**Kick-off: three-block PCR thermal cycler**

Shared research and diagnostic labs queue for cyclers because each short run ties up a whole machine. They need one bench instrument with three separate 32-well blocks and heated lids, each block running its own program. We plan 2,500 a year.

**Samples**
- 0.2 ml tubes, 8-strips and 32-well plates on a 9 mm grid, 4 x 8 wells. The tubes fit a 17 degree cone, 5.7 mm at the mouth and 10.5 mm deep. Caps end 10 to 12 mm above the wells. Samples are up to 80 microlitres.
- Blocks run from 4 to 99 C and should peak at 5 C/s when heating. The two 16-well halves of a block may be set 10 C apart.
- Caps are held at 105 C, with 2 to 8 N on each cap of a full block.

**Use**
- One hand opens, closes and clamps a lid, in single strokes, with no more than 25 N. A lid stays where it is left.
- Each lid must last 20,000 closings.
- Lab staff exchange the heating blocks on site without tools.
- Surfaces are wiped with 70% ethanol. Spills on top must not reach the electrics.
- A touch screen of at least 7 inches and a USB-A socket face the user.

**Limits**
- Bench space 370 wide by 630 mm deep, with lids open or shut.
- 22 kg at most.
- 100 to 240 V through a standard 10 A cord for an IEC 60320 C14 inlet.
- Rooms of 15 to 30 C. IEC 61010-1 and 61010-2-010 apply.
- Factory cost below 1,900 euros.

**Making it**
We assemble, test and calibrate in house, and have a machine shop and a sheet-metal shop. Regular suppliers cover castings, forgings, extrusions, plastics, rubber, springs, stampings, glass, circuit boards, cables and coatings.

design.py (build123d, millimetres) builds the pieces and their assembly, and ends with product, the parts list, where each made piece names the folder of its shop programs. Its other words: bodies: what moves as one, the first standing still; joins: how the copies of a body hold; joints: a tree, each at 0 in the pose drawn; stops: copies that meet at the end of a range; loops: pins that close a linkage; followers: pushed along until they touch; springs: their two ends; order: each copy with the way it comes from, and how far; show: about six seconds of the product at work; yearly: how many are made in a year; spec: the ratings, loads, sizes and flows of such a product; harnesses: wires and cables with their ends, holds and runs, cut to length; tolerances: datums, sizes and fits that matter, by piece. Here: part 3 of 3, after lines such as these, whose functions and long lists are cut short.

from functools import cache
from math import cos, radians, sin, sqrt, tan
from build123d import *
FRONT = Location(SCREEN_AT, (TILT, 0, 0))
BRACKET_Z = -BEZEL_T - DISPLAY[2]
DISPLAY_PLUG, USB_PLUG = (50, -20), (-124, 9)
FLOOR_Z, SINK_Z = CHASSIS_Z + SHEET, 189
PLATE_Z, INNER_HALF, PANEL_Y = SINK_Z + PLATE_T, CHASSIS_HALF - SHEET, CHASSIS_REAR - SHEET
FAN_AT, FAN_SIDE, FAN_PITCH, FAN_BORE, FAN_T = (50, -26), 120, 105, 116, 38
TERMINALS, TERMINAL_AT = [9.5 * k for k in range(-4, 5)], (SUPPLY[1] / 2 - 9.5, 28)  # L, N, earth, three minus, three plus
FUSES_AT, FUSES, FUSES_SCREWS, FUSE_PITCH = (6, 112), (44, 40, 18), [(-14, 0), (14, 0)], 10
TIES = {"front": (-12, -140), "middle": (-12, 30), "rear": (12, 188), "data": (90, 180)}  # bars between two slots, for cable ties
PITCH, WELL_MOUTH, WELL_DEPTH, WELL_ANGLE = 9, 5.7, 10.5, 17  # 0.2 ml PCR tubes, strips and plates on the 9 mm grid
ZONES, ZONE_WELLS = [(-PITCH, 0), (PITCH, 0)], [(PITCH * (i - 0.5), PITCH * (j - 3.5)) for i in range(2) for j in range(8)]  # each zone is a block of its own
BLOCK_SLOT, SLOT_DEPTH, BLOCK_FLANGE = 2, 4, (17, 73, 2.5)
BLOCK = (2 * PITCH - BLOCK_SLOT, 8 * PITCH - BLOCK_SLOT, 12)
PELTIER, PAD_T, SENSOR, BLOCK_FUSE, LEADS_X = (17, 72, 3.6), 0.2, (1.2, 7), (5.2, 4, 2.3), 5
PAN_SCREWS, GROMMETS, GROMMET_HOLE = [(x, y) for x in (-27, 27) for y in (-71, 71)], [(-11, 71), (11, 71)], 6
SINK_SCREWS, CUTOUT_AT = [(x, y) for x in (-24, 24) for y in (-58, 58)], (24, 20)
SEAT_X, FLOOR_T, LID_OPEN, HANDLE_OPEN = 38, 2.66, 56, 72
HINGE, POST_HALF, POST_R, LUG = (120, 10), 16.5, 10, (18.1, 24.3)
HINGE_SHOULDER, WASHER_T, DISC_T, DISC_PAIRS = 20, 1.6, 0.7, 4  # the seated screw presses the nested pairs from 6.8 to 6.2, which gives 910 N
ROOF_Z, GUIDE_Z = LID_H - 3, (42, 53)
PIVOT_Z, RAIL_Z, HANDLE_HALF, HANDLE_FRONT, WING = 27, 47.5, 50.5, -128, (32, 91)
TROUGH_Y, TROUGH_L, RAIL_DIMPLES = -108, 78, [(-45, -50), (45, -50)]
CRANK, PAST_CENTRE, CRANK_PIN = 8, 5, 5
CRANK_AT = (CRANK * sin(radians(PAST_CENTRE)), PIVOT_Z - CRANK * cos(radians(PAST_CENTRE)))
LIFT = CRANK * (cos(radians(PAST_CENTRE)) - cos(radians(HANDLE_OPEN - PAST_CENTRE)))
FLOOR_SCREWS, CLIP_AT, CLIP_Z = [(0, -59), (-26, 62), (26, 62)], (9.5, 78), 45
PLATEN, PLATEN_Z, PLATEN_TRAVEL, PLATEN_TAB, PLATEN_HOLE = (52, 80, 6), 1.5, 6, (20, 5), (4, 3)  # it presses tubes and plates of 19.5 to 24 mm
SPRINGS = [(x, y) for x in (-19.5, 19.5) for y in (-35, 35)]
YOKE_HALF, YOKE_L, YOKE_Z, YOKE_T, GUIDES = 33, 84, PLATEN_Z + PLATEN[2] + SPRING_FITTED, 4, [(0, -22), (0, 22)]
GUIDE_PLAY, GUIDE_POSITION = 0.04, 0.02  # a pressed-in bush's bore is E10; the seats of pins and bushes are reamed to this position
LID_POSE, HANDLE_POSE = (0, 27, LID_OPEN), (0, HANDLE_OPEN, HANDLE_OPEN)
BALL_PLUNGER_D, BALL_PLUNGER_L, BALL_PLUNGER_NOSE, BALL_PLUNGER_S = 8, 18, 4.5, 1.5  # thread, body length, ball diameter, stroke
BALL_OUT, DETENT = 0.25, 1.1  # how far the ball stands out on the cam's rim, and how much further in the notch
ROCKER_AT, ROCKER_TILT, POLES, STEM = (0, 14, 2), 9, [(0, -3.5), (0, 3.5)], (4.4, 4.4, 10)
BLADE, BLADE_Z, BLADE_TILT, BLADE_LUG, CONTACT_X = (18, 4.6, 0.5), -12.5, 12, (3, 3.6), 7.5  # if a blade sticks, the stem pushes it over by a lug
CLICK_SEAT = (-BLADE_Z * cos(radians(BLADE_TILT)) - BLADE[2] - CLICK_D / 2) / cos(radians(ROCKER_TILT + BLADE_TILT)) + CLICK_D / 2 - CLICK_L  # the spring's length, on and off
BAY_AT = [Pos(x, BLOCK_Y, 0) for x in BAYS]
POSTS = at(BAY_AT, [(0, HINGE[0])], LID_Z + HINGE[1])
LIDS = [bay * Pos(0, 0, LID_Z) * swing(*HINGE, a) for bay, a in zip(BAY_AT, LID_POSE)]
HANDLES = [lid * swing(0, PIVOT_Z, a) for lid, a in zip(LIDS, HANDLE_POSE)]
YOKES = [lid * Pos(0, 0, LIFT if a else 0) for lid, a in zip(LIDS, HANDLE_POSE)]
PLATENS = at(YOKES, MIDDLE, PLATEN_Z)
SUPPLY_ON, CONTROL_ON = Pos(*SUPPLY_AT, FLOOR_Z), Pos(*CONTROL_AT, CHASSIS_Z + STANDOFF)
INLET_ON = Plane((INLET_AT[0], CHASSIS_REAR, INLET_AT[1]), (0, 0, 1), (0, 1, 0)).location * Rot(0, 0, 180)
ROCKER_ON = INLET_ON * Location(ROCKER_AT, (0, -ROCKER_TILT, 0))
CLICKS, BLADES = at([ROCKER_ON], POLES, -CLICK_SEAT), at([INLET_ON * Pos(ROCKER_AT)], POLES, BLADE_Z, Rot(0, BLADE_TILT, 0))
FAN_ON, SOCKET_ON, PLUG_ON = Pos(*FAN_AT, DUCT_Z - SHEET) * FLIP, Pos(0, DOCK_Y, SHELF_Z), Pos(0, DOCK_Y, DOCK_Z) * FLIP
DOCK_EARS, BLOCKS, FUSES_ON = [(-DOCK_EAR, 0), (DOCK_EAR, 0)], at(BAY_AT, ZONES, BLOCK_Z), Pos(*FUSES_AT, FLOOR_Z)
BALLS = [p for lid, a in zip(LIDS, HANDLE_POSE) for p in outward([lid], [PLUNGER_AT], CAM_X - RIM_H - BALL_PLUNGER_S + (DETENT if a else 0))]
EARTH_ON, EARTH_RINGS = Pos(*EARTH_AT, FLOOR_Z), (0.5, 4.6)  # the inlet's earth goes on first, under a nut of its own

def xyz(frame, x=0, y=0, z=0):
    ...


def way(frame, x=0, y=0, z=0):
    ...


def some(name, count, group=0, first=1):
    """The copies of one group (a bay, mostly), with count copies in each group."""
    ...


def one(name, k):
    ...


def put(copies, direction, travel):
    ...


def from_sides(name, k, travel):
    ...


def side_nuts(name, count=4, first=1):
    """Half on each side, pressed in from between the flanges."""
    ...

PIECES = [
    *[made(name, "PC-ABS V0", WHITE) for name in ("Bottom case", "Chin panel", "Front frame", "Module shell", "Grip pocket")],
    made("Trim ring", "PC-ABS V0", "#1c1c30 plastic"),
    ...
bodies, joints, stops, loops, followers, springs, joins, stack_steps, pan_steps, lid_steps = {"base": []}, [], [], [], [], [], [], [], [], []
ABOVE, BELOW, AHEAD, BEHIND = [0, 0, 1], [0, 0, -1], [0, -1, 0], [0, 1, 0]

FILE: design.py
for k, (frame, lever) in enumerate(zip(LIDS, HANDLES)):
    lid, arm, slide, plate = (f"{word} {k + 1}" for word in ("lid", "handle", "yoke", "platen"))
    body, up, down = one("Lid body", k), way(frame, z=1), way(frame, z=-1)
    shut, flat, sunk = -LID_POSE[k], -HANDLE_POSE[k], -BALL_OUT - (DETENT if HANDLE_POSE[k] else 0)
    bodies[lid] = [body, one("Lid floor", k), one("Skirt", k), one("Wire clip", k), one("Clip screw", k), *some("Floor screw", 3, k), *some("Stop pin", 4, k), *[c for n in ("Guide pin", "Cam bush", "Ball plunger") for c in some(n, 2, k)]]
    bodies[arm] = [one("Handle", k), *[c for n in ("Latch cam", "Cam screw", "Crank pin", "Wave washer") for c in some(n, 2, k)]]  # a washer sticks to its cam and slips on the acetal bush
    bodies[slide] = [one("Yoke", k), *some("Guide bush", 2, k), *some("Platen spring", 4, k)]
    bodies[plate] = [one("Platen", k), one("Lid heater", k), *some("Platen screw", 4, k)]
    joints += [
        {"name": lid, "type": "hinge", "on": "base", "moves": lid, "at": xyz(POSTS[k]), "axis": [-1, 0, 0], "range": [shut, shut + LID_OPEN], "holds_by": [one("Friction washer", k), body], **({} if k else {"after": {arm: HANDLE_OPEN}})},
        {"name": arm, "type": "hinge", "on": lid, "moves": arm, "at": xyz(frame, z=PIVOT_Z), "axis": [-1, 0, 0], "range": [flat, flat + HANDLE_OPEN], "holds_by": [one("Wave washer", 2 * k), one("Cam bush", 2 * k)]},
        {"name": slide, "type": "slide", "on": lid, "moves": slide, "at": xyz(YOKES[k], z=YOKE_Z), "axis": up},
        {"name": plate, "type": "slide", "on": slide, "moves": plate, "at": xyz(PLATENS[k]), "axis": up, "range": [0, PLATEN_TRAVEL]},
    ]
    for n in (2 * k, 2 * k + 1):
        bodies[f"ball {n + 1}"] = [one("Plunger ball", n)]
        joints += [{"name": f"ball {n + 1}", "type": "slide", "on": lid, "moves": f"ball {n + 1}", "at": xyz(BALLS[n]), "axis": way(BALLS[n], z=1), "range": [sunk, sunk + BALL_PLUNGER_S]}]
        followers += [{"joint": f"ball {n + 1}", "between": [one("Plunger ball", n), one("Latch cam", n)], "toward": 1}]
        block, pads = one("Well block", n), [one("Graphite pad", n), one("Graphite pad", n + 6)]
        joins += [[c, block, "glue"] for c in (one("Block thermistor", n), one("Block fuse", n), pads[1])] + [[one("Peltier module", n), c, "glue"] for c in pads] + [[one("Heat sink", k), pads[0], "glue"]]
        joins += [[one("Crank pin", n), one("Latch cam", n), "glue"], [one("Lead grommet", n), "Module plate-1", "snap"]]  # retaining compound, so that the pin can be pulled
    stops += [
        {"joint": lid, "at": shut, "between": [one("Skirt", k), one("Drip pan", k)]},
        {"joint": lid, "at": shut + LID_OPEN, "between": [body, one("Hinge post", k)]},
        {"joint": arm, "at": flat, "between": [one("Handle", k), one("Stop pin", 4 * k)]},
        {"joint": arm, "at": flat + HANDLE_OPEN, "between": [one("Handle", k), one("Stop pin", 4 * k + 2)]},
        {"joint": plate, "at": 0, "between": [one("Platen screw", 4 * k), one("Yoke", k)]},
        {"joint": plate, "at": PLATEN_TRAVEL, "between": [one("Platen", k), one("Yoke", k)]},
    ]
    loops += [{"type": "slot", "between": [slide, arm], "at": xyz(lever, 30, *CRANK_AT), "axis": [1, 0, 0], "along": way(frame, y=1)}]
    springs += [{"copy": c, "from": [plate, xyz(PLATENS[k], x, y, PLATEN[2])], "to": [slide, xyz(YOKES[k], x, y, YOKE_Z)]} for c, (x, y) in zip(some("Platen spring", 4, k), SPRINGS)]
    joins += [[c, body, "press"] for c in some("Guide pin", 2, k) + some("Stop pin", 4, k) + some("Cam bush", 2, k)]  # a bush is only a push fit; its flange and wave washer hold it
    joins += [[c, one("Yoke", k), "press"] for c in some("Guide bush", 2, k)] + [[c, one("Drip pan", k), "overmould"] for c in some("Pan insert", 4, k)]
    joins += [[c, one("Hinge post", k), "press"] for c in [*some("Post pin", 2, k), one("Wire bush", k), one("Wire bush", k + 3)]]
    joins += [[one("Lid heater", k), one("Platen", k), "glue"], [one("Skirt", k), one("Lid floor", k), "snap"]]
    stack_steps += [
        put(one("Heat sink", k), BELOW, 60), put(some("Sink screw", 4, k), ABOVE, 15), put(one("Sink thermostat", k), ABOVE, 15), put(one("Thermostat screw", k), ABOVE, 15),
        put(some("Graphite pad", 2, k), ABOVE, 15), put(some("Peltier module", 2, k), ABOVE, 15), put(some("Graphite pad", 2, k + 3), ABOVE, 15),
        *[step for n in (2 * k, 2 * k + 1) for step in (
            {"group": f"block {n + 1}", "steps": [{"put": [one("Well block", n)]}, put([one("Block thermistor", n), one("Block fuse", n)], BEHIND, 20)]}, put(f"@block {n + 1}", ABOVE, 20))],
        put(some("Clamp washer", 4, k), BELOW, 50), put(some("Clamp disc spring", 4, k), BELOW, 50), put(some("Clamp screw", 4, k), BELOW, 65), put(one("Block gasket", k), ABOVE, 15),
    ]
    # The inserts are of the mould-in kind, and the pan is moulded round them
    pan_steps += [{"group": f"pan {k + 1}", "steps": [{"put": some("Pan insert", 4, k)}, put(one("Drip pan", k), ABOVE, 15)]}, put(f"@pan {k + 1}", ABOVE, 25), put(some("Pan screw", 4, k), BELOW, 15)]
    lid_steps += [
        {"group": lid, "steps": [
            {"put": [body]}, *[put([one("Ball plunger", n), one("Plunger ball", n)], way(BALLS[n], z=-1), 14) for n in (2 * k, 2 * k + 1)],
            put(some("Guide pin", 2, k), down, 60), *from_sides("Stop pin", 2 * k, 12), *from_sides("Stop pin", 2 * k + 1, 12), *from_sides("Cam bush", k, 12),
            {"group": f"post {k + 1}", "steps": [{"put": [one("Hinge post", k)]}, put(some("Post pin", 2, k), BELOW, 12), put(one("Wire bush", k + 3), ABOVE, 12)]},
            put(f"@post {k + 1}", down, 40), put(one("Friction washer", k), down, 25), put(some("Hinge washer", 2, k), down, 25), *[put(c, down, 25) for c in some("Hinge disc spring", 2 * DISC_PAIRS, k)], *from_sides("Hinge screw", k, 40),
            {"group": plate, "steps": [
                {"put": [one("Platen", k)]}, put(one("Lid heater", k), up, 10), put(some("Platen spring", 4, k), up, 20),
                {"group": slide, "steps": [{"put": [one("Yoke", k)]}, put(some("Guide bush", 2, k), up, 15)]}, put(f"@{slide}", up, 25), put(some("Platen screw", 4, k), up, 35)]},
            put(f"@{plate}", down, 50), put(one("Wire clip", k), down, 50), put(one("Clip screw", k), down, 60), *from_sides("Wave washer", k, 15), *from_sides("Latch cam", k, 20),
            put(one("Handle", k), way(lever, y=-1) if k else up, 70), *from_sides("Cam screw", k, 20), *from_sides("Crank pin", k, 30),
            {"group": f"floor {k + 1}", "steps": [{"put": [one("Lid floor", k)]}, put(one("Skirt", k), down, 15)]},
            {"put": [f"@floor {k + 1}"], "path": [way(frame, z=-10), way(frame, y=-60)]}, put(some("Floor screw", 3, k), down, 15)]},
        put(f"@{lid}", ABOVE, 80), put(some("Post screw", 2, k), BELOW, 20), put(one("Wire bush", k), BELOW, 15),
    ]

OUT, IN = way(FRONT, z=1), way(FRONT, z=-1)
bodies |= {"fan": ["Fan rotor-1"], "rocker": ["Mains rocker-1", *some("Rocker spring", 2)]}
joints += [
    {"name": "fan", "type": "hinge", "on": "base", "moves": "fan", "at": xyz(FAN_ON), "axis": [0, 0, 1]},
    {"name": "mains switch", "type": "hinge", "on": "base", "moves": "rocker", "at": xyz(ROCKER_ON), "axis": way(INLET_ON, y=1), "range": [0, 2 * ROCKER_TILT], "holds_by": ["Rocker plunger-1", "Contact blade-1"]},
]
for k, (seat, fulcrum) in enumerate(zip(CLICKS, BLADES)):
    click, pole = f"plunger {k + 1}", f"blade {k + 1}"
    bodies |= {click: [one("Rocker plunger", k)], pole: [one("Contact blade", k)]}
    joints += [
        {"name": pole, "type": "hinge", "on": "base", "moves": pole, "at": xyz(fulcrum), "axis": way(fulcrum, y=-1), "range": [0, 2 * BLADE_TILT]},
        {"name": click, "type": "slide", "on": "rocker", "moves": click, "at": xyz(seat), "axis": way(seat, z=1), "range": [-0.5, 1]},
    ]
    followers += [{"joint": pole, "between": [one("Contact blade", k), "Mains rocker-1"], "pushed": True}, {"joint": click, "between": [one("Rocker plunger", k), one("Contact blade", k)], "toward": -1}]
    springs += [{"copy": one("Rocker spring", k), "from": [click, xyz(seat)], "to": ["rocker", xyz(seat, z=CLICK_SEAT)]}]
joins += [[c, "Chassis-1", "press"] for c in [*some("Foot nut", 4), *some("Chin nut", 2), *some("Board standoff", 4), "Earth stud-1"]]
joins += [[c, "Air duct-1", "press"] for c in some("Duct nut", 4) + some("Deck nut", 2)] + [[c, "Dock shelf-1", "press"] for c in some("Duct nut", 4, 1) + some("Dock nut", 2)]
joins += [[c, "Display bracket-1", "press"] for c in some("Bracket nut", 4)] + [[washer, c, "press"] for washer, c in zip(some("Retaining washer", 4), some("Deck screw", 4))]
joins += [[c, "Module plate-1", "press"] for c in [*some("Board standoff", 12, first=5), *some("Strip standoff", 8), *some("Dock nut", 2, 1)]]
joins += [["Mains inlet-1", "Chassis-1", "snap"], ["USB socket-1", "Front board-1", "solder"], ["Power lamp-1", "Front board-1", "solder"]]

order = [
    {"put": ["Chassis-1"]}, put(some("Foot nut", 4) + some("Chin nut", 2), ABOVE, 10), put([*some("Board standoff", 4), "Earth stud-1"], BELOW, 15),
    put("Power supply-1", ABOVE, 190), put(some("Supply screw", 4), BELOW, 10), put(["Mains inlet-1", *bodies["rocker"], *some("Rocker plunger", 2), *some("Contact blade", 2)], BEHIND, 40),
    *[put(c, ABOVE, 18) for c in ("Earth washer-1", "Earth nut-1", "Bonding nut-1")], put("Fuse block-1", ABOVE, 180), put(some("Fuse block screw", 2), BELOW, 10),
    put("Control board-1", ABOVE, 180), put(some("Board screw", 4), ABOVE, 12),
    {"group": "shelf", "steps": [
        {"put": ["Dock shelf-1"]}, *side_nuts("Duct nut", 2, 5), put(some("Duct nut", 2, 3), AHEAD, 8), put(some("Dock nut", 2), BELOW, 8),
        put("Dock socket-1", ABOVE, 20), put(some("Dock screw", 2), ABOVE, 12), put(some("Module guide", 2), ABOVE, 10), put(some("Guide screw", 2), BELOW, 15)]},
    put("@shelf", ABOVE, 135), *from_sides("Duct screw", 2, 12), put(some("Duct screw", 2, 3), BEHIND, 12),
    {"group": "duct", "steps": [{"put": ["Air duct-1"]}, *side_nuts("Duct nut"), put(some("Deck nut", 2), BELOW, 8), put(["Fan-1", "Fan rotor-1"], BELOW, 50), put(some("Fan screw", 4), ABOVE, 15)]},
    put("@duct", ABOVE, 100), *from_sides("Duct screw", 0, 12), *from_sides("Duct screw", 1, 12),
    {"group": "front", "steps": [
        {"put": ["Bezel-1"]},
        {"group": "front board", "steps": [{"put": ["Front board-1"]}, put(["USB socket-1", "Power lamp-1"], OUT, 10)]}, put("@front board", IN, 20), put(some("Front board screw", 2), IN, 12),
        put("Trim ring-1", IN, 20), put("Front frame-1", IN, 30),
        {"group": "display", "steps": [{"put": ["Display bracket-1"]}, *side_nuts("Bracket nut"), put("Display-1", OUT, 20), put(some("Display screw", 4), IN, 12)]}, put("@display", IN, 60), put(some("Front screw", 8), IN, 15)]},
    put("@front", OUT, 80), *from_sides("Bracket screw", 0, 12), *from_sides("Bracket screw", 1, 12),
    put("Bottom case-1", BELOW, 220), put(some("Foot", 4), BELOW, 10), put(some("Foot screw", 4), BELOW, 30), put("Chin panel-1", BELOW, 120), put(some("Chin screw", 2), BELOW, 15),
    {"group": "module", "steps": [
        {"put": ["Module plate-1"]}, put(some("Board standoff", 12, first=5), BEHIND, 12), put(some("Strip standoff", 8), BELOW, 20), put(some("Dock nut", 2, 1), ABOVE, 8), put(some("Lead grommet", 6), ABOVE, 8),
        put("Dock plug-1", BELOW, 20), put(some("Dock screw", 2, 1), BELOW, 12), put(some("Driver board", 3), AHEAD, 20), put(some("Board screw", 12, first=5), AHEAD, 12),
        *stack_steps, put("Deck gasket-1", ABOVE, 20), *pan_steps,
        {"group": "shell", "steps": [{"put": ["Module shell-1"]}, put(some("Deck screw", 4), ABOVE, 30), put(some("Retaining washer", 4), BELOW, 15)]},
        put("@shell", ABOVE, 40), put(some("Shell screw", 4), BELOW, 15), put(some("Grip pocket", 2), BELOW, 20), put(some("Grip screw", 4), BELOW, 20),
        put(some("Catch strip", 2) + some("Edge strip", 2), ABOVE, 60), put(some("Strip screw", 8), ABOVE, 30), *lid_steps]},
    put("@module", ABOVE, 180),  # four captive thumb screws lock it, and no tool is needed to change it
]


def plug(board, ref):
    return {"board": board, "ref": ref}


def wire_end(copy, by, frame, place, out, **more):
    return {"on": copy, "by": by, "at": xyz(frame, *place), "out": way(frame, *out), **more}


def tie(name, high=3):
    return {"tie": "Chassis-1", "at": [*TIES[name], FLOOR_Z + high], "along": BEHIND}


def row_of(copy, by, pins, **more):
    return {"on": copy, "by": by, "at": [sum(c) / len(pins) for c in zip(*pins.values())], "out": BEHIND, "pins": pins, **more}


def terminals(**numbers):
    return row_of("Power supply-1", "fork M4", {pin: xyz(SUPPLY_ON, TERMINALS[k], *TERMINAL_AT) for pin, k in numbers.items()}, row=ABOVE)


def dock(half, other, frame):
    return wire_end(other, "Mini-Fit 2x6", frame, (0, 0, -10), (0, 0, -1), drawn=half, row=[1, 0, 0], amps=15)


def straight(a, b, size, *cores):
    """Pin 1 to pin 1 and so on; a core is (net, colour, amps)."""
    return [[net, f"{a}.{pin}", f"{b}.{pin}", f"{size} {colour}", amps] for pin, (net, colour, amps) in enumerate(cores, 1)]


def lead(copy, frame, x, y, z, pitch):
    return wire_end(copy, "lead", frame, (x, y, z), (0, 1, 0), row=[1, 0, 0], pitch=pitch)


CONTROLLER, BLOCK_AMPS, EARTH = "Control board-1", 8.5, "AWG16 green-yellow"
harnesses = [
    {"name": "Mains", "after": "Mains inlet-1", "runs": [["inlet", 110, "supply"]],
     "ends": {"inlet": wire_end("Mains inlet-1", "spade 4.8", INLET_ON, (0, 17.5, -25), (0, 0, -1), pins={"L": xyz(INLET_ON, -4, 17.5, -25), "N": xyz(INLET_ON, 4, 17.5, -25)}), "supply": terminals(L=0, N=1)},
     "wires": [["L", "inlet.L", "supply.L", "AWG16 brown 600 V", 9.5], ["N", "inlet.N", "supply.N", "AWG16 blue 600 V", 9.5]]},
    {"name": "Earth", "after": "Earth washer-1", "runs": [["inlet", 60, "stud"]], "wires": [["PE", "inlet.1", "stud.1", EARTH]],
     "ends": {"inlet": wire_end("Mains inlet-1", "spade 4.8", INLET_ON, (0, -11.5, -25), (0, 0, -1)), "stud": wire_end("Earth stud-1", "ring M4", EARTH_ON, (0, 0, EARTH_RINGS[0]), (-1, -1, 0), row=ABOVE)}},
    {"name": "Supply earth", "after": "Earth nut-1", "runs": [["stud", 110, "supply"]], "wires": [["PE", "stud.1", "supply.PE", EARTH]],
     "ends": {"stud": wire_end("Earth stud-1", "ring M4", EARTH_ON, (0, 0, EARTH_RINGS[1]), (0, -1, 0), row=ABOVE), "supply": terminals(PE=2)}},
    {"name": "Feed", "after": "Fuse block-1", "runs": [["supply", 85, "bus"]], "wires": [["VIN", f"supply.P{k}", f"bus.P{k}", "AWG14 red", 13.5] for k in (1, 2)],
     "ends": {"supply": terminals(P1=7, P2=8), "bus": row_of("Fuse block-1", "fork M4", {f"P{k}": xyz(FUSES_ON, x, 12, FUSES[2]) for k, x in ((1, 5), (2, -5))}, row=ABOVE)}},
    {"name": "Base", "after": "@shelf",
     "ends": {"supply": terminals(M0=3, M1=4, M2=5), "dock": dock("Dock socket-1", "Dock plug-1", SOCKET_ON) | {"after": "@module"}, "power": plug(CONTROLLER, "J1"), "data": plug(CONTROLLER, "J2"),
              "fuses": row_of("Fuse block-1", "spade 6.3", {f"F{k}": xyz(FUSES_ON, FUSE_PITCH * (k - 1.5), FUSES[1] / 2 + 1, FUSES[2] / 2) for k in range(4)})},
     "holds": {"rear": tie("rear", 5.5), "lines": tie("data")},
     "runs": [["supply", 135, "rear", 60, "dock"], ["fuses", 78, "rear"], ["rear", 125, "power"], ["dock", 145, "lines", 76, "data"]],
     "wires": [["VIN", "fuses.F3", "power.1", "AWG16 red", 1.5], ["GND", "supply.M2", "power.2", "AWG16 black", 1.5], *[wire for k in range(3) for wire in (
         ["VIN", f"fuses.F{k}", f"dock.{4 * k + 1}", "AWG16 red", BLOCK_AMPS], ["GND", f"supply.M{k}", f"dock.{4 * k + 2}", "AWG16 black", BLOCK_AMPS],
         [f"TX{k + 1}", f"data.{2 * k + 1}", f"dock.{4 * k + 3}", "AWG24 white", 0.01], [f"RX{k + 1}", f"data.{2 * k + 2}", f"dock.{4 * k + 4}", "AWG24 yellow", 0.01])]]},
    {"name": "Fan", "after": CONTROLLER, "runs": [["fan", 150, "board"]],
     "ends": {"fan": wire_end("Fan-1", "lead", FAN_ON, (42, -FAN_SIDE / 2, 3.5), (0, -1, 0), row=[1, 0, 0], pitch=2), "board": plug(CONTROLLER, "J3")},
     "wires": straight("fan", "board", "AWG24", ("+24V", "red", 0.5), ("FAN", "black", 0.5))},
    {"name": "Front", "after": CONTROLLER,
     "ends": {"display": wire_end("Display-1", "JST XH 4", FRONT, (*DISPLAY_PLUG, BRACKET_Z - 7), (0, 0, -1), row=[1, 0, 0], keyed="label"), "port": plug("Front board-1", "J1"),
              "screen": plug(CONTROLLER, "J4") | {"keyed": "label"}, "usb": plug(CONTROLLER, "J5") | {"keyed": "label"}},
     "holds": {"front": tie("front"), "middle": tie("middle")},
     "runs": [{"via": via, "cover": "braid"} for via in (["display", 215, "front", 175, "middle", 110, "screen"], ["port", 255, "front"], ["middle", 95, "usb"])],
     "wires": straight("screen", "display", "AWG26", ("+5V", "red", 0.8), ("GND", "black", 0.8), ("SCREEN_TX", "white", 0.01), ("SCREEN_RX", "yellow", 0.01))
     + straight("usb", "port", "AWG26", ("VBUS", "red", 0.5), ("USB_N", "white", 0.01), ("USB_P", "green", 0.01), ("GND", "black", 0.5))},

    {"name": "Module", "after": "Driver board-1",
     "ends": {"dock": dock("Dock plug-1", "Dock socket-1", PLUG_ON), **{f"block{k}": plug(one("Driver board", k), "J1") for k in range(3)}},
     "runs": [["dock", length, f"block{k}"] for k, length in enumerate((90, 55, 175))],
     "wires": [[net, f"dock.{4 * k + pin}", f"block{k}.{pin}", size, amps] for k in range(3) for pin, (net, size, amps) in enumerate(
         (("VIN", "AWG16 red", BLOCK_AMPS), ("GND", "AWG16 black", BLOCK_AMPS), (f"TX{k + 1}>RX_IN", "AWG24 white", 0.01), (f"RX{k + 1}>TX", "AWG24 yellow", 0.01)), 1)]},
]
for k, bay in enumerate(BAY_AT):
    zones, threaded = BLOCKS[2 * k:2 * k + 2], lambda ref: plug(one("Driver board", k), ref) | {"fitted_in_place": True}
    seals = [{"seal": {"by": c, "at": xyz(bay, *place, PLATE_Z + 0.7), "along": BELOW}} for c, place in zip(some("Lead grommet", 2, k), GROMMETS)]
    pair = lambda ends, name, *place: {end: lead(c, zone, *place) for end, c, zone in zip(ends, some(name, 2, k), zones)}
    harnesses += [
        {"name": f"Peltiers {k + 1}", "after": one("Peltier module", 2 * k), "holds": {**seals[0], "fork": {"at": xyz(bay, GROMMETS[0][0], 57, PLATE_Z + 5.5), "along": BEHIND}},
         "ends": {"board": threaded("J2"), **pair("ab", "Peltier module", -LEADS_X, PELTIER[1] / 2, -2, 3)},
         "runs": [["a", 22.5, "fork", 18, "seal", 80, "board"], ["b", 29, "fork"]],
         "wires": [[net, end, f"board.{pin}", f"AWG20 PTFE {colour}", 3.5] for pin, (net, end, colour) in enumerate((("SMOOTH1", "a.1", "red"), ("OUT2", "a.2", "black"), ("SMOOTH3", "b.1", "red"), ("OUT4", "b.2", "black")), 1)]},
        {"name": f"Sensors {k + 1}", "after": f"@block {2 * k + 2}", "holds": seals[1],
         "ends": {"board": threaded("J3"), "cutout": lead(one("Sink thermostat", k), bay, CUTOUT_AT[0], CUTOUT_AT[1] + 12.5, SINK_Z + 2.5, 5),
                  **pair("ab", "Block thermistor", 0, BLOCK_FLANGE[1] / 2 + 1, BLOCK_FLANGE[2] / 2, 0.8), **pair("cd", "Block fuse", LEADS_X, BLOCK_FLANGE[1] / 2 + BLOCK_FUSE[1], BLOCK_FLANGE[2] / 2, 3)},
         "runs": [["cutout", 49, "seal", 85, "board"], *[[end, length, "seal"] for end, length in zip("abcd", (48, 38, 40, 35))]],
         "wires": [[net, end, f"board.{pin}", "AWG28 PTFE white", 0.03] for pin, (net, end) in enumerate(zip("NTC1 GND NTC2 GND FEED LOOP1 LOOP1 LOOP2 LOOP2 SAFE".split(), "a.1 a.2 b.1 b.2 cutout.1 cutout.2 c.1 c.2 d.1 d.2".split()), 1)]},
        {"name": f"Lid {k + 1}", "after": f"@platen {k + 1}",
         "ends": {"heater": lead(one("Lid heater", k), PLATENS[k], 0, PLATEN[1] / 2 - 1, PLATEN[2] + 2.2, 1.5), "board": threaded("J4") | {"after": one("Wire bush", k)}},
         "holds": {"clip": {"by": one("Wire clip", k), "at": xyz(LIDS[k], 0, CLIP_AT[1], CLIP_Z - 2.7), "along": way(LIDS[k], y=1), "after": one("Clip screw", k)}},
         "runs": [["heater", 60, "clip"], {"via": ["clip", 140, xyz(LIDS[k], 0, 105, 42), xyz(POSTS[k], z=POST_R + 4), xyz(POSTS[k], z=-15), xyz(POSTS[k], z=-40), "board"], "cover": "sleeve"}],
         "wires": straight("heater", "board", "AWG26 PTFE", ("LID_FEED", "red", 1.5), ("HEATER", "black", 1.5), ("NTC3", "white", 0.01), ("GND", "white", 0.01))},
    ]


def act(name, joint, k, curve, by):
    """The handle's bar works the latch, lifts the lid and pulls it shut; the curve's angles count from shut."""
    drawn = (LID_POSE if joint == "lid" else HANDLE_POSE)[k]
    return {"act": name, "joint": f"{joint} {k + 1}", "from": curve[0][0] - drawn, "to": curve[-1][0] - drawn, "grip": one("Handle", k), "at": xyz(HANDLES[k], 0, TROUGH_Y, RAIL_Z + 5),
            "hold": "Bottom case-1", "by": by, "curve": [[angle - drawn, newtons] for angle, newtons in curve], "source": "worked"}


def hinge_drag(k):
    return [[one("Friction washer", k), one("Lid body", k)]]


def latch_drag(k):
    """Each cam's rim runs under the hook of the strip beside it; on a full block the platen's springs press them together."""
    strips = ["Edge strip-1", *some("Catch strip", 2), "Edge strip-2"]
    rims = [[cam, strip] for cam, strip in zip(some("Latch cam", 2, k), strips[k:])]
    pairs = [[one(a, n), one(b, n)] for a, b in (("Wave washer", "Cam bush"), ("Plunger ball", "Latch cam")) for n in (2 * k, 2 * k + 1)]
    return rims + pairs + some("Platen spring", 4, k) + some("Ball plunger", 2, k)


acts = [
    {"act": "switch on", "joint": "mains switch", "from": 0, "to": 2 * ROCKER_TILT, "grip": "Mains rocker-1", "at": xyz(ROCKER_ON, 8, 0, 3.1), "hold": "Chassis-1",
     "by": [*some("Rocker spring", 2), *[[one("Rocker plunger", k), one("Contact blade", k)] for k in (0, 1)]], "curve": [[0, 0], [0.5, 3], [7, 2.5], [ROCKER_TILT, -0.4], [2 * ROCKER_TILT, -1.2]], "source": "worked"},
    act("lid latch", "handle", 0, [(0, 0), (1, 14), (PAST_CENTRE, 13), (30, 8), (45, 6), (HANDLE_OPEN - 5, 6), (HANDLE_OPEN - 1, -4), (HANDLE_OPEN, 0)], latch_drag(0)),
    act("open lid", "lid", 0, [(0, 0), (1, 17), (30, 15), (LID_OPEN, 13)], hinge_drag(0)),
    {"act": "tube from hole", "mate": "tube 0.2", "grip": "Well block-1", "at": xyz(BLOCKS[0], *ZONE_WELLS[0], BLOCK[2]), "hold": "Bottom case-1", "by": ["cone in its well"], "curve": [[0, 0], [0.2, 2], [1, 0.1], [WELL_DEPTH, 0]], "source": "worked"},
]
for k in range(3):
    acts += [
        act("shut lid", "lid", k, [(LID_OPEN, 8), (30, 6), (0, 5)], hinge_drag(k)),
        act("lower handle", "handle", k, [(HANDLE_OPEN, 12), (HANDLE_OPEN - 1, 16), (HANDLE_OPEN - 5, 6), (60, 6), (59, 12), (45, 14), (30, 14), (PAST_CENTRE, 11), (0, 10)], latch_drag(k)),
    ]


def guide_seats(face, z):
    """The two seats are measured from each other, so that the yoke runs freely on both pins."""
    seats = [[x, y, z] for x, y in GUIDES]
    return {"datums": [face, *seats], "features": [{"at": seat, "position": GUIDE_POSITION} for seat in seats]}


product = {
    "name": "Three-block PCR thermal cycler, 3 x 32 wells",
    "yearly": 2500,
    "pieces": {name: entry for piece in PIECES for name, entry in piece.items()},
    "bodies": bodies, "joins": joins, "joints": joints, "stops": stops, "loops": loops, "followers": followers, "springs": springs, "order": order, "harnesses": harnesses,
    "tolerances": {"Lid body": guide_seats([SEAT_X - 1, 0, 0], sum(GUIDE_Z) / 2), "Yoke": guide_seats([0, 0, YOKE_Z + YOKE_T], YOKE_Z + YOKE_T / 2)},
    "spec": {
        "size": [330, 565, None], "grams": 18800, "volts": 230, "watts": 950, "range_c": [0, 105], "meets": ["water", "ethanol"], "wetted": ["Well block-1", "Well block-2", "Drip pan-1", "Block gasket-1"],
        "hot": {**dict.fromkeys(some("Lid heater", 3), 105), **dict.fromkeys(some("Well block", 6), 100)},
        "mates": [["Well block-1", "tube 0.2 hole"], ["Well block-1", "pitch 9"]],
        "work": [{"drive": "handle 1", "by": "hand", "out": "yoke 1", "travel": round(LIFT, 1), "newtons": 130}],
        "acts": acts,
    },
    "show": [
        {"move": {"lid 2": -LID_POSE[1], "lid 3": -LID_POSE[2], "handle 1": HANDLE_OPEN}, "seconds": 1.5},
        {"move": {"handle 2": -HANDLE_OPEN, "handle 3": -HANDLE_OPEN, "lid 1": LID_OPEN}, "seconds": 1.5},
        {"move": {"lid 1": 0}, "seconds": 1}, {"move": {"handle 1": 0}, "seconds": 1},
        {"light": True, "move": {"fan": 720}, "seconds": 1, "steady": True},
    ],
}
